**Side-access microplate rack for upright freezers**

**Who and why**
Sample stores keep lidded microplates in −80 °C upright freezers. Staff in thick gloves need to draw out one rack, take the plates they want from its long side and put it back quickly.

**Must fit**
- Freezer shelf: 620 mm wide, 530 mm deep, 316 mm clear height. Four racks stand side by side.
- Plates: ANSI/SLAS footprint, 127.76 × 85.48 mm, ±0.25. Lidded, they stack at 20 mm each and weigh 85 g filled.

**Goals**
- At least 60 lidded plates per rack.
- No more than 1 kg of plates handled at once to reach any one plate.
- At least two thirds of the plates stay secured while one is taken out.
- No tools; opening force 6 N or less with normal frost.
- The rack can go in either way round, so it has a handle at each end with 100 × 25 mm clear for gloved fingers.
- Empty mass 3.6 kg or less.

**Loads**
- A rack frozen to its shelf gets a 200 N tug on one handle. The handle must still work afterwards.
- Plates stay in when the rack is carried tilted 30° towards its open side.
- A stray 20 N outward push on a plate leaves nothing permanently bent.

**Environment**
- −80 °C to room temperature, with frost and meltwater.
- Washed with detergent, wiped with 70% ethanol, autoclaved empty at 121 °C.

**Business**
- 1,000 racks a year.
- Factory cost 90 dollars or less.
- Made by a small sheet-metal and wire-goods shop. Tooling for this product alone: 5,000 dollars at most. Welding is by hand at one bench.

## Design

**Filling a 530 × 316 opening**

The plates set the layout. If they go in long side first, each column needs at least 129 mm of length. Four columns take 516 mm, which leaves 14 mm for two handles and the frost, and they reach 60 plates only at fifteen high, with none to spare. Short side first, a column needs little more than 85.5 mm. Six columns with half a millimetre of play would be 520 mm long, leaving 10 mm for two handles and the frost. I take five columns at a pitch of 93 mm. The bays are 92.5 mm wide, so a plate has about 3.5 mm on each side.

In height, one stack of fourteen would fit, but it weighs 14 × 85 g = 1.19 kg and the brief allows 1 kg. A shelf under every plate would solve that. At about 24 mm a level it gives twelve levels and exactly 60 plates, but it also means 55 shelves to cut, fold and weld, and a 90 dollar rack can't carry that. Two bays of seven need one shelf a column. A stack then weighs 0.6 kg and the rack holds 70 plates. The body comes to 466 × 140 × 300 mm.

**What survives the freezer and the autoclave**

Polypropylene is brittle at −80 °C, and a mould would use up the tooling money. Aluminium dislikes strong detergent and is harder to spot weld. I choose 304 stainless steel for every piece, so the pieces grow and shrink together.

The mass limit sets the sheet. A shell and dividers of 1 mm would bring the rack to about 4.5 kg. I use 0.6 mm for the shell and 0.5 mm for the dividers, and put thicker sheet where the handle pulls: 0.8 mm end walls and 1 mm shelves. The middle shelves don't need it, but are the same piece as those at the ends.

The shell is one channel: top, rear wall and bottom. Two end walls and four dividers stand in it on 12 mm weld flanges. Rivets would leave heads in the way of the plates and between neighbouring racks. Spot welds leave only shallow dents.

A gloved finger doesn't fit into 3.5 mm beside a plate, so plates have to be pushed from behind. Each bay gets a window of 48 × 132 mm in the rear wall, starting 4 mm above the underside or the shelf. A finger there meets the lowest plate and brings the whole stack forward; higher up, it can push the top plate alone. The windows also let cold air through and save 0.3 kg.

**Keeping plates in without a door**

A full-length door frees all 70 plates at once and can freeze along its edge. A front lip needs each stack lifted over it, and there is little headroom for that. I use one loose 4 mm rod per column, dropped through 5 mm holes in the top and the shelf. Lifting it 141 mm frees the lower bay; pulling it right out frees both. The other four columns, 56 plates, stay barred.

The rod's head is a hook whose short leg drops into a second hole 20 mm to the side. Without that hole the hook could turn and stick out 17.5 mm over the front edge, into the next rack. The tip hangs at 5 mm, well below the top of the lowest plate's body at about 18 mm. If someone leaves the hook standing beside its hole, the tip is at 12 mm and still bars the plate.

The 20 N push is worst at the tip, 144 mm below the shelf: 20 × 144 / 6.28 mm³ = 458 MPa. Annealed 304 would stay bent, so the wire is cold drawn, with a yield of 690 MPa or more. A 3 mm rod would see over 1,000 MPa.

**A 200 N tug on thin sheet**

A fixed handle with 25 mm for gloves and a 5 mm bar stands out 30 mm. Two of them make 466 + 60 = 526 mm, which leaves only 4 mm of the shelf's depth for frost. So each end has a wire bail that hangs flat and swings up, held by two clips. Folded, the rack measures 479.4 mm over the clips.

With the pull at the bail's middle and the reactions at the outer edges of the clips, the stress in 5 mm wire is 100 × 54.5 / 12.3 mm³ = 443 MPa, against 690. In 4 mm wire it would be 870 MPa, so I stay at 5. The same cold-drawn temper serves.

On its own, the end wall would be the weak link, a 0.8 mm panel pulled near its middle. I set the bail's height so that each clip's lower weld passes through the wall and the shelf's side flange behind it. The shelf then carries the pull to a flange at its back, welded to the rear wall.

The end wall's front edge, where hands go in, is hemmed inward. The hem is a closed teardrop, because 304 wants an inside radius of one thickness. It is parted in the middle to let the shelf slide in, and the wall is symmetrical about mid-height, so one piece serves both ends.

**Cutting, folding and building from the front**

Even 5,000 shelves a year don't justify a blanking die within the tooling limit. All the sheet pieces are laser cut. The shell, walls and shelves are folded on the press brake, with inside bend radii of one thickness. The clips are formed over a small mandrel. Rods and bails come off the wire former, with inside radii of one wire diameter. The shop buys only sheet and wire; the plates and lids are the customer's.

Tabs and 3 mm pin holes locate the walls and shelves, so the bench needs no large fixture:

1. Lay a bail on each end wall, set two clips over its ends and weld their upper feet.
2. Slide the dividers into the shell until their tabs enter the rear wall; pin and weld.
3. Slide in the end walls; pin and weld.
4. Slide in the shelves. Pin the first four to the dividers, rest the fifth on its tabs and the end wall's hem, and weld them, including the clips' lower feet.
5. Pull the pins, clean and passivate. Load the plates and drop in the rods.

**Against the brief**

- Freezer fit: met. 479.4 of 530 mm long and 306.1 of 316 mm high over the rod hooks; four racks take 560 of 620 mm of width.
- Plate fit: met. The narrowest place, at an end wall's hem, is 90 mm wide. There is at least 130 mm behind the rod, even if it hangs askew in its holes, and 7.4 mm above the tighter stack.
- 60 plates: met, 70.
- 1 kg handled: met, 0.6 kg.
- Two thirds secured: met, 80%.
- No tools: met. Opening force: to be tested, also for a gloved grip on the low hook, which has 2 mm free beneath it and must stand higher if gloves slip. The rod weighs 0.32 N; I estimate up to 5 N when iced.
- Finger room: met, 119 mm between the bail's legs and 27.5 mm from clip to bar once it is swung out, against 100 × 25. Catching the flat bail with a thick glove is to be tested: its bar lies 0.25 mm off the wall, and needs an outward bow if that fails.
- Empty mass: met, 3.19 of 3.6 kg.
- 200 N tug: met for the bail, to be tested at the welds. I estimate that the shelf flange yields locally at the rim of a clip's lower weld above some 130 N. So the flange needs a backing plate there, which isn't in the model yet, and the clips and welds need a sum at 200 N before the test.
- 30° tilt: met. A stack leans on its rod with 5.8 × sin 30° = 2.9 N, about 36 MPa in the rod.
- 20 N push: met, no lasting bend at 458 of 690 MPa. The tip does spring out about 17 mm, and the plate must then be pushed home.
- Environment: met by the choice of steel, which stays tough at −80 °C and stands 121 °C steam, detergent and ethanol, as long as nobody uses bleach, which pits 304.
- Cost and tooling: not costed. Before release the shop has to quote the rack, with its welding hours, against 90 dollars, and the tooling against 5,000. Laser-cut blanks, one end wall for both ends, one shelf per column and rods in place of a door serve them.

Some weak spots stay open. Only its weight holds a rod, so it falls out if the rack is turned over, and a hand must hold it up to open a lower bay unless it is pulled right out. A spring at the top hole that grips the rod at any height could cure both; the buyer has yet to be asked. Pushing a low plate brings those above it along. In four columns the lower stack stands on a weld flange at one side only, and leans 0.5 to 0.7°. If the buyer's samples can't take that, a strip as thick as the flange must go under the other side.

design.py (build123d, millimetres) builds the pieces and their assembly, and ends with product, the parts list, where each made piece names the folder of its shop programs. Its other words: bodies: what moves as one, the first standing still; joins: how the copies of a body hold; joints: a tree, each at 0 in the pose drawn; after: joints that move first; holds_by: the pair that keeps a setting, or hand, or load; loose: taken away before the rest moves; stops: copies that meet at the end of a range; order: each copy with the way it comes from, and how far; show: about six seconds of the product at work; comes_out: pulls right out; slack: loose by nature, but captive; carries: the load of its use; yearly: how many are made in a year; spec: the ratings, loads, sizes and flows of such a product.

FILE: design.py
"""Side-access microplate freezer rack: five columns of two bays in spot-welded stainless sheet."""
from math import atan, cos, degrees, radians, sin, sqrt

from build123d import *


# Body: x from the open front to the rear wall, y along it from its middle, z from the floor
LENGTH, DEPTH, HEIGHT = 466, 140, 300  # for freezer shelves with 316 or more between them
COLUMNS, PITCH = 5, 93
T, T_DIVIDER = 0.6, 0.5  # shell and dividers; a square bend's inside radius is one thickness
T_END, T_SHELF = 0.8, 1  # end walls and shelves, which take the bail's pull
FLANGE = 12  # weld flanges of dividers, end walls and shelves
CORNER, RELIEF = 1, 2  # radius on cut corners; a flange ends this far short of a bend across it
SHELL_LENGTH, INSIDE = LENGTH - 1, DEPTH - T
FIT = 0.3  # lets walls and shelves slide in; the electrodes close it at the welds
WALL_HEIGHT = HEIGHT - 2 * T - FIT
EDGE_HEIGHT = WALL_HEIGHT - 5  # a wall's hem, rear flange and rear edge stop short of the bends
WINDOW_W, WINDOW_H, WINDOW_R, SILL = 48, 132, 8, 4  # one behind each bay, down to its lowest plate
HEM_R, HEM_FLAT, HEM_SET, HEM_LEG = T_END, 1, 12, 7.4  # a closed teardrop, not a flat hem

# Spot welds. The sheet is whole at each: its mark is the dent that the electrode leaves at assembly
SPOT_D, SPOT_DENT = 3.5, 0.05
SPOT_EDGE, SPOT_IN = 8, 7.5  # from the front and rear edges, and from a flange's back: room for a 13 mm electrode, 10 beside a hem

# Tabs in slots of the rear wall, and holes that are pinned for welding, locate the inner pieces
TAB, SLOT_LENGTH, SLOT_PLAY = 8, 9, 0.2
WALL_TABS, SHELF_TABS = (-120, 120), (-29, 29)  # from the piece's middle
PIN_D, PIN_X = 3, 45

# Shelf. A bay takes the ANSI/SLAS 1 (SBS) footprint loosely: 92.5 wide, 132 behind the rod
SHELF_Z = HEIGHT / 2
SHELF_WIDTH = PITCH - T_DIVIDER - FIT
SHELF_DEPTH = INSIDE - 3 * T_SHELF  # to the root of the rear flange and the tabs
SHELF_BACK = 44  # width of the rear flange
HEM_GAP = 2 * FLANGE + SLOT_PLAY  # the hem is parted for the shelf, whose flange rides on its lower half

# Retaining rod
WIRE_TEMPER = "cold-drawn wire, ASTM A580 condition B, yield 690 MPa or more"  # rods and bails
ROD_D, ROD_HOLE, ROD_CHAMFER = 4, 5, 1
ROD_BEND = 1.5 * ROD_D  # drawn wire needs an inside radius of one diameter
ROD_X, ROD_TIP_Z = 4.5, 5  # the tip hangs free, and bars the lowest plate even with the hook beside its hole
HOOK_SPAN, HOOK_LEG = 20, 5  # the short leg is cut off after bending
ROD_SINK = sqrt((ROD_BEND - ROD_D / 2) ** 2 - (ROD_BEND - ROD_HOLE / 2) ** 2)  # the bends seat on the holes' rims
HOOK_Z = HEIGHT + ROD_BEND - ROD_SINK
ROD_LENGTH = HOOK_Z - ROD_TIP_Z

# Bail and its clips
BAIL_D, BAIL_BEND, BAIL_CHAMFER = 5, 7.5, 0.5  # drawn wire needs an inside radius of one diameter
T_CLIP, CLIP_LENGTH, CLIP_WIDTH, CLIP_CORNER = 1.2, 30, 11, 4
CLIP_SPAN, CLIP_SPOT = 98, 10.5  # a domed 13 mm electrode clears the loop
BAIL_WIDTH = CLIP_SPAN + CLIP_WIDTH + 2 * BAIL_BEND  # the pivots are straight all through the clips
BAIL_DROP, BAIL_PIVOT = 34, 19
BAIL_Z = SHELF_Z - SPOT_IN + CLIP_SPOT  # a clip's lower weld goes through end wall and shelf flange
BAIL_OFF = LOOP_R = BAIL_D / 2 + 0.25  # axis to wall, and the loop's inside
CLIP_RISE = 80  # degrees from foot to flank
CROWN_R = LOOP_R + T_CLIP / 2
FLANK = (BAIL_OFF + CROWN_R * cos(radians(CLIP_RISE)) - T_CLIP / 2) / sin(radians(CLIP_RISE))  # on the middle line, from the heel's corner
HEEL_Y = CROWN_R * sin(radians(CLIP_RISE)) + FLANK * cos(radians(CLIP_RISE))

PLATE_L, PLATE_W, PLATE_R, PLATE_FLANGE = 127.76, 85.48, 3.2, 2.41
BODY_L, BODY_W, BODY_H, BODY_CUT = 123.8, 81.8, 16.5, 6  # a low plate: with their lids, seven fill a bay
LID_L, LID_W, LID_H, LID_CUT, LID_SKIRT = 127, 85, 10, 7, 6.5
RIB_L, RIB_SPAN = 100, 78  # the lid rests on two ribs
PLASTIC = 1.2
WELL_D, WELL_PITCH, WELL_FLOOR = 15.6, 19.3, 1.5
WELL_A1 = 17.5  # from the end with the cut corners; the grid is 6 x 4
STACK, STACK_PITCH = 7, BODY_H + LID_H - LID_SKIRT
PLATE_X = INSIDE - T_END - PLATE_L / 2

COLUMN_Y = [(i - (COLUMNS - 1) / 2) * PITCH for i in range(COLUMNS)]  # from the near end
DIVIDER_Y = [y + (PITCH + T_DIVIDER) / 2 for y in COLUMN_Y[:-1]]
ROD_HOLES = [(ROD_X, y + dy) for y in COLUMN_Y for dy in (0, HOOK_SPAN)]
SPOT_Y = [SPOT_IN - LENGTH / 2, *[y - SPOT_IN for y in (*DIVIDER_Y, LENGTH / 2)]]
SPOTS = [(x, y) for y in SPOT_Y for x in (SPOT_EDGE, DEPTH / 2, DEPTH - SPOT_EDGE)]
FLOOR_PINS = [(PIN_X, y) for y in SPOT_Y]

# In the rear wall, as (y, z)
WINDOWS = [(y, floor + SILL + WINDOW_H / 2) for y in COLUMN_Y for floor in (0, SHELF_Z)]
DIVIDER_SLOTS = [(y - T_DIVIDER / 2, HEIGHT / 2 + z) for y in DIVIDER_Y for z in WALL_TABS]
SHELF_SLOTS = [(y + dy, SHELF_Z - T_SHELF / 2) for y in COLUMN_Y for dy in SHELF_TABS]
REAR_PINS = [(y, HEIGHT / 2 + z) for y in (SPOT_Y[0], SPOT_Y[-1]) for z in WALL_TABS]


def folded(t, *corners):
    """Section of sheet t thick, bent at the corners of its middle line."""
    with BuildSketch() as section:
        with BuildLine():
            FilletPolyline(*corners, radius=1.5 * t)
        trace(line_width=t)
    return section.sketch


def channel(t, front):
    """Upright wall with its back on y = 0, and a flange toward -y at top and foot."""
    with BuildPart() as wall:
        with BuildSketch(Plane.YZ.offset(front)):
            z = (WALL_HEIGHT - t) / 2
            add(folded(t, (-FLANGE, z), (-t / 2, z), (-t / 2, -z), (-FLANGE, -z)))
        extrude(amount=INSIDE - RELIEF - front)
        fillet(wall.edges().filter_by(Axis.Z).group_by(Axis.Y)[0], CORNER)
        with Locations((PIN_X, -SPOT_IN)):
            Hole(PIN_D / 2)
    return wall.part


def make_shell():
    """Top, rear wall and bottom in one channel."""
    with BuildPart() as shell:
        with BuildSketch(Plane.XZ):
            rear, top = DEPTH - T / 2, HEIGHT - T / 2
            add(folded(T, (0, top), (rear, top), (rear, T / 2), (0, T / 2)))
        extrude(amount=SHELL_LENGTH / 2, both=True)
        fillet(shell.edges().filter_by(Axis.Z).group_by(Axis.X)[0], CORNER)
        with BuildSketch(Plane.XY.offset(HEIGHT - T)), Locations(ROD_HOLES):
            Circle(ROD_HOLE / 2)
        with BuildSketch(), Locations(FLOOR_PINS):
            Circle(PIN_D / 2)
        with BuildSketch(Plane.YZ.offset(INSIDE)):
            with Locations(WINDOWS):
                RectangleRounded(WINDOW_W, WINDOW_H, WINDOW_R)
            with Locations(DIVIDER_SLOTS):
                Rectangle(T_DIVIDER + SLOT_PLAY, SLOT_LENGTH)
            with Locations(SHELF_SLOTS):
                Rectangle(SLOT_LENGTH, T_SHELF + SLOT_PLAY)
            with Locations(REAR_PINS):
                Circle(PIN_D / 2)
        extrude(amount=T, mode=Mode.SUBTRACT)
        with BuildSketch(Plane.XY, Plane.XY.offset(HEIGHT - SPOT_DENT)), Locations(SPOTS):
            Circle(SPOT_D / 2)
        extrude(amount=SPOT_DENT, mode=Mode.SUBTRACT)
    return shell.part


def make_divider():
    with BuildPart() as divider:
        add(channel(T_DIVIDER, 0))
        with BuildSketch(Plane.XZ):  # the rear edge stops on the rear wall
            with Locations((INSIDE - RELIEF / 2, 0)):
                Rectangle(RELIEF, EDGE_HEIGHT)
            with Locations([(DEPTH - T / 2, z) for z in WALL_TABS]):
                Rectangle(T, TAB)
        extrude(amount=T_DIVIDER)
        with Locations(Plane.XZ), Locations((PIN_X, -SPOT_IN)):  # for the pin that carries the shelves
            Hole(PIN_D / 2)
    return divider.part


def make_end_wall():
    """Drawn as the far one; turned over, it is the near one."""
    with BuildPart() as wall:
        y, rear = -T_END / 2, INSIDE - T_END / 2
        with BuildSketch():  # rear flange, which closes the corner
            add(folded(T_END, (INSIDE - RELIEF, y), (rear, y), (rear, -FLANGE)))
        extrude(amount=EDGE_HEIGHT / 2, both=True)
        with BuildSketch(Plane.XY.offset(HEM_GAP / 2), Plane.XY.offset(-EDGE_HEIGHT / 2)):  # hem, folded inward
            r, fold = HEM_R + T_END / 2, HEM_R + T_END
            with BuildLine():
                Line((RELIEF, y), (fold, y))
                curl = CenterArc((fold, y - r), r, 90, 180)
                flat = PolarLine(curl @ 1, HEM_FLAT, 0)
                knee = JernArc(flat @ 1, flat % 1, r, HEM_SET)
                PolarLine(knee @ 1, HEM_LEG, HEM_SET)
            trace(line_width=T_END)
        extrude(amount=(EDGE_HEIGHT - HEM_GAP) / 2)
        fillet(wall.edges().filter_by(Axis.X).group_by(Axis.Y)[0], CORNER)
        add(channel(T_END, RELIEF))
        with Locations((RELIEF / 2, y)):  # the edge runs on between the hem's halves
            Box(RELIEF, T_END, HEM_GAP - 2 * T_END)
        with Locations(Plane.YZ.offset(INSIDE)), Locations([(-SPOT_IN, z) for z in WALL_TABS]):
            Hole(PIN_D / 2, T_END)
        with Locations(Plane.XZ), Locations((DEPTH / 2, SPOT_IN)):  # the shelf's middle weld, as on the near wall
            Hole(SPOT_D / 2, SPOT_DENT)
    return wall.part


def make_shelf():
    """Its upper face is z = 0."""
    with BuildPart() as shelf:
        side, rear, z = (SHELF_WIDTH - T_SHELF) / 2, INSIDE - T_SHELF / 2, -T_SHELF / 2
        with BuildSketch(Plane.YZ):
            add(folded(T_SHELF, (-side, -FLANGE), (-side, z), (side, z), (side, -FLANGE)))
        extrude(amount=SHELF_DEPTH)
        with BuildSketch(Plane.XZ):  # rear flange, which leads the bail's pull into the rear wall
            add(folded(T_SHELF, (SHELF_DEPTH, z), (rear, z), (rear, -FLANGE)))
        extrude(amount=SHELF_BACK / 2, both=True)
        fillet([e for e in shelf.edges().group_by(Axis.Z)[0] if e.length < 2 * T_SHELF], CORNER)
        with BuildSketch(), Locations([((SHELF_DEPTH + DEPTH) / 2, y) for y in SHELF_TABS]):
            Rectangle(DEPTH - SHELF_DEPTH, TAB)
        extrude(amount=-T_SHELF)
        with Locations((ROD_X, 0)):
            Hole(ROD_HOLE / 2, T_SHELF)
        with Locations(Plane.XZ), Locations((PIN_X, -SPOT_IN)):
            Hole(PIN_D / 2, SHELF_WIDTH)
    return shelf.part


def bent_wire(d, radius, end_chamfer, *corners):
    with BuildPart() as wire:
        with BuildLine() as path:
            FilletPolyline(*corners, radius=radius)
        with BuildSketch(Plane(path.wire() @ 0, z_dir=path.wire() % 0)):
            Circle(d / 2)
        sweep(path=path.wire())
        chamfer(wire.faces().filter_by(GeomType.PLANE).edges(), end_chamfer)
    return wire.part


def make_rod():
    """The long leg hangs down the z axis; the short one keeps the hook from turning."""
    return bent_wire(ROD_D, ROD_BEND, ROD_CHAMFER,
                     (0, 0, -ROD_LENGTH), (0, 0, 0), (0, HOOK_SPAN, 0), (0, HOOK_SPAN, -ROD_BEND - HOOK_LEG))


def make_bail():
    """Its inturned ends lie on the x axis."""
    leg, end = BAIL_WIDTH / 2, BAIL_WIDTH / 2 - BAIL_PIVOT
    return bent_wire(BAIL_D, BAIL_BEND, BAIL_CHAMFER,
                     (-end, 0, 0), (-leg, 0, 0), (-leg, 0, -BAIL_DROP), (leg, 0, -BAIL_DROP), (leg, 0, 0), (end, 0, 0))


def make_clip():
    """Its feet stand on z = 0, and the bail's end runs along x."""
    with BuildPart() as clip:
        with BuildSketch(Plane.YZ):
            with BuildLine():
                crown = CenterArc((0, BAIL_OFF), CROWN_R, 90 - CLIP_RISE, 2 * CLIP_RISE)
                for s, end in ((1, crown @ 0), (-1, crown @ 1)):
                    FilletPolyline((s * CLIP_LENGTH / 2, T_CLIP / 2), (s * HEEL_Y, T_CLIP / 2), end, radius=1.5 * T_CLIP)
            trace(line_width=T_CLIP)
        extrude(amount=CLIP_WIDTH / 2, both=True)
        ends = clip.edges().filter_by(Axis.Z).group_by(Axis.Y)
        fillet(ends[0] + ends[-1], CLIP_CORNER)
        with Locations((0, -CLIP_SPOT, T_CLIP), (0, CLIP_SPOT, T_CLIP)):
            Hole(SPOT_D / 2, SPOT_DENT)
    return clip.part


def keyed(length, width, cut, inset=0):
    """Outline of a plate's body or lid, with two cut corners at the A1 end."""
    with BuildSketch() as outline:
        Rectangle(length, width)
        chamfer(outline.vertices().group_by(Axis.X)[0], cut)
        fillet(outline.vertices().group_by(Axis.X)[-1], PLATE_R)
        if inset:
            offset(amount=-inset)
    return outline.sketch


def make_microplate():
    with BuildPart() as plate:
        with BuildSketch():
            RectangleRounded(PLATE_L, PLATE_W, PLATE_R)
        extrude(amount=PLATE_FLANGE)
        extrude(keyed(BODY_L, BODY_W, BODY_CUT), BODY_H)
        extrude(keyed(BODY_L, BODY_W, BODY_CUT, PLASTIC), WELL_FLOOR, mode=Mode.SUBTRACT)
        with BuildSketch(Plane.XY.offset(WELL_FLOOR + PLASTIC)), Locations((WELL_A1 + 2.5 * WELL_PITCH - PLATE_L / 2, 0)):
            with GridLocations(WELL_PITCH, WELL_PITCH, 6, 4):
                Circle(WELL_D / 2)
        extrude(amount=BODY_H, mode=Mode.SUBTRACT)
    return plate.part


def make_plate_lid():
    with BuildPart() as lid:
        extrude(keyed(LID_L, LID_W, LID_CUT), LID_H)
        extrude(keyed(LID_L, LID_W, LID_CUT, PLASTIC), LID_H - PLASTIC, mode=Mode.SUBTRACT)
        with BuildSketch(Plane.XY.offset(LID_SKIRT)), GridLocations(0, RIB_SPAN, 1, 2):
            Rectangle(RIB_L, PLASTIC)
        extrude(amount=LID_H - LID_SKIRT)
    return lid.part


def lower_stack(column):
    """A lower stack stands on the weld flange at its far side, and leans a little down to the floor."""
    step = FIT / 2 + (T_END if column in (0, COLUMNS - 1) else T_DIVIDER)
    if column == 0:  # on a flange at each side
        return Location((PLATE_X, COLUMN_Y[column], T + step))
    span = (PITCH + T_DIVIDER + PLATE_W) / 2 - FLANGE
    return Location((PLATE_X, COLUMN_Y[column], T + step * PLATE_W / 2 / span), (degrees(atan(step / span)), 0, 0))


STACKS = [place for i, y in enumerate(COLUMN_Y) for place in (lower_stack(i), Location((PLATE_X, y, SHELF_Z)))]
PLATES = [stack * Pos(0, 0, level * STACK_PITCH) for stack in STACKS for level in range(STACK)]
SIDES = {1: -1, 2: 1}  # near and far end
ENDS = [Location((DEPTH / 2, s * LENGTH / 2, BAIL_Z), (-s * 90, 0, 0)) for s in SIDES.values()]
BAIL_Y = LENGTH / 2 + BAIL_OFF

if __name__ == "__main__":
    divider, end_wall, shelf, rod = make_divider(), make_end_wall(), make_shelf(), make_rod()
    bail, clip, microplate, plate_lid = make_bail(), make_clip(), make_microplate(), make_plate_lid()
    assembly = Compound(children=[
        Location((0, 0, 0)) * make_shell(),  # Shell-1
        Location((0, -LENGTH / 2, HEIGHT / 2), (180, 0, 0)) * end_wall,  # End wall-1
        Location((0, LENGTH / 2, HEIGHT / 2)) * end_wall,  # End wall-2
        *[Location((0, y, HEIGHT / 2)) * divider for y in DIVIDER_Y],  # Divider
        *[Location((0, y, SHELF_Z)) * shelf for y in COLUMN_Y],  # Shelf
        *[Location((ROD_X, y, HOOK_Z)) * rod for y in COLUMN_Y],  # Rod
        *[Location((DEPTH / 2, s * BAIL_Y, BAIL_Z)) * bail for s in SIDES.values()],  # Bail
        *[end * Pos(s * CLIP_SPAN / 2, 0, 0) * clip for end in ENDS for s in (-1, 1)],  # Clip
        *[place * microplate for place in PLATES],  # Microplate
        *[place * Pos(0, 0, STACK_PITCH - LID_H) * plate_lid for place in PLATES],  # Plate lid
    ])

STEEL = {"material": "stainless steel 304", "finish": "stainless steel"}  # cut edges are also brushed round
WIRE = {**STEEL, "temper": WIRE_TEMPER}
WARE = {"material": "PS", "finish": "clear", "prop": True}
COLS = range(1, COLUMNS + 1)
WALLS = ["End wall-1", *[f"Divider-{i}" for i in COLS[:-1]], "End wall-2"]
PILES = [[f"{kind}-{bay * STACK + level + 1}" for level in range(STACK) for kind in ("Microplate", "Plate lid")]
         for bay in range(len(STACKS))]
TOP_PLATE = PILES[1][-2:]  # with its lid, in the upper bay of the near column
ROD_HALF, ROD_OUT, PLATE_OUT = SHELF_Z - ROD_TIP_Z - 4, HEIGHT - ROD_TIP_Z + 5, DEPTH  # lifts that free the lower bay, and both
GRIP = [DEPTH / 2, -BAIL_Y, BAIL_Z - BAIL_DROP]
HOOK = [ROD_X, COLUMN_Y[0] + HOOK_SPAN / 2, HOOK_Z]
TOP_Z, LOW_Z, PUSH = SHELF_Z + (STACK - 1) * STACK_PITCH + 6, SILL + 4, 40  # where a finger meets a plate, and how far it pushes
FRONT = {"from": [-1, 0, 0], "travel": DEPTH + 10}

product = {
    "name": "Microplate freezer rack",
    "yearly": 1000,
    "pieces": {
        "Shell": {"folder": "shell", **STEEL},
        "End wall": {"folder": "end_wall", **STEEL},
        "Divider": {"folder": "divider", **STEEL},
        "Shelf": {"folder": "shelf", **STEEL},
        "Rod": {"folder": "rod", **WIRE},
        "Bail": {"folder": "bail", **WIRE},
        "Clip": {"folder": "clip", **STEEL},
        "Microplate": {"bought": "24-well microplate, SBS footprint", "grams": 50, **WARE},
        "Plate lid": {"bought": "microplate lid 127 x 85 x 10", "grams": 18, **WARE},
    },
    "bodies": {
        "frame": ["Shell-1"],
        **{f"bail {i}": [f"Bail-{i}"] for i in SIDES},
        **{f"rod {i}": [f"Rod-{i}"] for i in COLS},
        **{f"stack {bay}": [copy for copy in pile if copy not in TOP_PLATE] for bay, pile in enumerate(PILES, 1)},
        "plate": TOP_PLATE,
    },
    # Resistance spot welds, three to a flange. A shelf has five on an end wall: one through each clip's lower foot,
    # one 13 inboard of each, and one in the middle. Not all their marks are drawn
    "joins": [
        *[[wall, "Shell-1", "weld"] for wall in WALLS],
        *[[f"Shelf-{i}", other, "weld"] for i in COLS for other in (WALLS[i - 1], WALLS[i], "Shell-1")],
        *[[f"Clip-{i}", f"End wall-{(i + 1) // 2}", "weld"] for i in range(1, 5)],
    ],
    "joints": [
        *[{"name": f"swing {i}", "type": "hinge", "on": "frame", "moves": f"bail {i}", "at": [DEPTH / 2, s * BAIL_Y, BAIL_Z],
           "axis": [s, 0, 0], "range": [0, 180], "slack": True, "holds_by": "hand"} for i, s in SIDES.items()],
        *[{"name": f"lift {i}", "type": "slide", "on": "frame", "moves": f"rod {i}", "at": [ROD_X, y, HEIGHT],
           "axis": [0, 0, 1], "range": [0, ROD_OUT], "comes_out": True, "holds_by": "hand"} for i, y in zip(COLS, COLUMN_Y)],
        *[{"name": f"draw {bay + 1}", "type": "slide", "on": "frame", "moves": f"stack {bay + 1}", "at": list(place.position),
           "axis": [-1, 0, 0], "range": [0, PLATE_OUT], "loose": True, "after": {f"lift {bay // 2 + 1}": ROD_OUT if bay % 2 else ROD_HALF}}
          for bay, place in enumerate(STACKS)],
        {"name": "draw", "type": "slide", "on": "stack 2", "moves": "plate", "at": list(PLATES[2 * STACK - 1].position),
         "axis": [-1, 0, 0], "range": [0, PLATE_OUT], "loose": True, "after": {"lift 1": ROD_OUT}},
    ],
    "stops": [
        *[{"joint": f"swing {i}", "at": angle, "between": [f"Bail-{i}", f"End wall-{i}"]} for i in SIDES for angle in (0, 180)],
        *[{"joint": f"lift {i}", "at": 0, "between": [f"Rod-{i}", "Shell-1"]} for i in COLS],
    ],
    "order": [
        # the clips get their upper welds here, and their lower ones once the shelves are in
        *[{"group": f"end {i}", "steps": [
            {"put": [f"End wall-{i}"]},
            {"put": [f"Bail-{i}"], "from": [0, s, 0], "travel": 20},
            {"put": [f"Clip-{2 * i - 1}", f"Clip-{2 * i}"], "from": [0, s, 0], "travel": 20}]} for i, s in SIDES.items()],
        {"put": ["Shell-1"]},
        {"put": WALLS[1:-1], **FRONT},
        *[{"put": [f"@end {i}"], **FRONT} for i in SIDES],
        *[{"put": [f"Shelf-{i}"], **FRONT} for i in COLS],
        *[step for bay, pile in enumerate(PILES, 1) for step in (
            {"group": f"pile {bay}", "steps": [{"put": pile[:1]}, *[{"put": [copy], "from": [0, 0, 1], "travel": 20} for copy in pile[1:]]]},
            {"put": [f"@pile {bay}"], **FRONT})],
        {"put": [f"Rod-{i}" for i in COLS], "from": [0, 0, 1], "travel": ROD_OUT},
    ],
    "show": [
        {"move": {"swing 1": 90}, "seconds": 0.8},
        {"move": {"swing 1": 0, "lift 1": ROD_OUT}, "seconds": 1.4},
        {"move": {"draw": 90}, "seconds": 1.2},
        {"move": {"draw": 0}, "seconds": 1.2},
        {"move": {"lift 1": 0}, "seconds": 1.4},
    ],
    "carries": [{"on": [f"Shelf-{i}" for i in COLS], "newtons": 10 * COLUMNS}],
    "spec": {
        "size": [DEPTH, 479, 306],  # over clips and hooks
        "grams": 3190,  # without plates
        "mates": [["Microplate-1", "SBS plate"], ["Plate lid-1", "SBS lid"]],
        "wetted": ["Shell-1", "End wall-1", "Divider-1", "Shelf-1", "Rod-1", "Bail-1", "Clip-1"],  # by frost and washing
        "meets": ["water", "ethanol", "autoclave"],
        "range_c": [-80, 121],  # the rack is autoclaved empty
        "celsius": [-80, 40],
        # a tug of 200 N on an iced-in rack: in the bail's own plane, and square to the wall on its two clips
        "loads": [{"on": "Bail-1", "newtons": 200, "way": [0, 0, -1], "at": GRIP},
                  *[{"on": f"Clip-{i}", "newtons": 100, "way": [0, -1, 0], "at": [(DEPTH + s * CLIP_SPAN) / 2, -BAIL_Y - LOOP_R, BAIL_Z]}
                    for i, s in SIDES.items()]],
        "acts": [
            {"act": "swing the bail up", "joint": "swing 1", "from": 0, "to": 90, "grip": "Bail-1", "at": GRIP, "hold": "Shell-1",
             "by": [["Bail-1", "Clip-1"], ["Bail-1", "Clip-2"]], "curve": [[0, 0.01], [30, 0.12], [60, 0.2], [90, 0.23]], "source": "worked"},
            {"act": "pull the loaded rack along the freezer's shelf", "mate": "freezer shelf", "from": 0, "to": 2 * PITCH, "grip": "Bail-1",
             "at": GRIP, "by": ["ice"], "curve": [[0, 45], [5, 25], [2 * PITCH, 25]], "source": "worked"},
            {"act": "lift the rod out", "joint": "lift 1", "from": 0, "to": ROD_OUT, "grip": "Rod-1", "at": HOOK, "hold": "Shell-1",
             "by": [["Rod-1", "Shell-1"], ["Rod-1", "Shelf-1"]], "curve": [[0, 0.35], [ROD_OUT, 0.32]], "source": "worked"},
            *[{"act": act, "joint": joint, "from": start, "to": end, "grip": grip, "at": [PLATE_X + x, COLUMN_Y[0] + y, z + up],
               "hold": "Shell-1", "by": [[plate, seat]], "curve": [[start, force], [end, force]], "source": "worked"}
              for what, joint, plate, lid, seat, z, force in (("top plate", "draw", *TOP_PLATE, PILES[1][-3], TOP_Z, 0.25),
                                                              ("lower stack", "draw 1", *PILES[0][:2], "End wall-1", LOW_Z, 1.7))
              for act, start, end, grip, x, y, up in (
                  (f"push the {what} forward through its window", 0, PUSH, plate, BODY_L / 2, 0, 0),
                  (f"draw the {what} out by its sides", PUSH, PLATE_OUT, lid, 2 * LID_CUT - LID_L / 2, LID_W / 2, LID_H - 1),
                  (f"push the {what} home", PLATE_OUT, 0, plate, -BODY_L / 2, 0, 0))],
            {"act": "lower the rod", "joint": "lift 1", "from": ROD_OUT, "to": 0, "grip": "Rod-1", "at": HOOK, "hold": "Shell-1",
             "by": [["Rod-1", "Shell-1"], ["Rod-1", "Shelf-1"]], "curve": [[ROD_OUT, -0.3], [0, -0.27]], "source": "worked"},
            {"act": "let the bail down", "joint": "swing 1", "from": 90, "to": 0, "grip": "Bail-1", "at": GRIP, "hold": "Shell-1",
             "by": [["Bail-1", "Clip-1"], ["Bail-1", "Clip-2"]], "curve": [[90, -0.22], [60, -0.19], [30, -0.11], [0, 0]], "source": "worked"},
        ],
    },
}
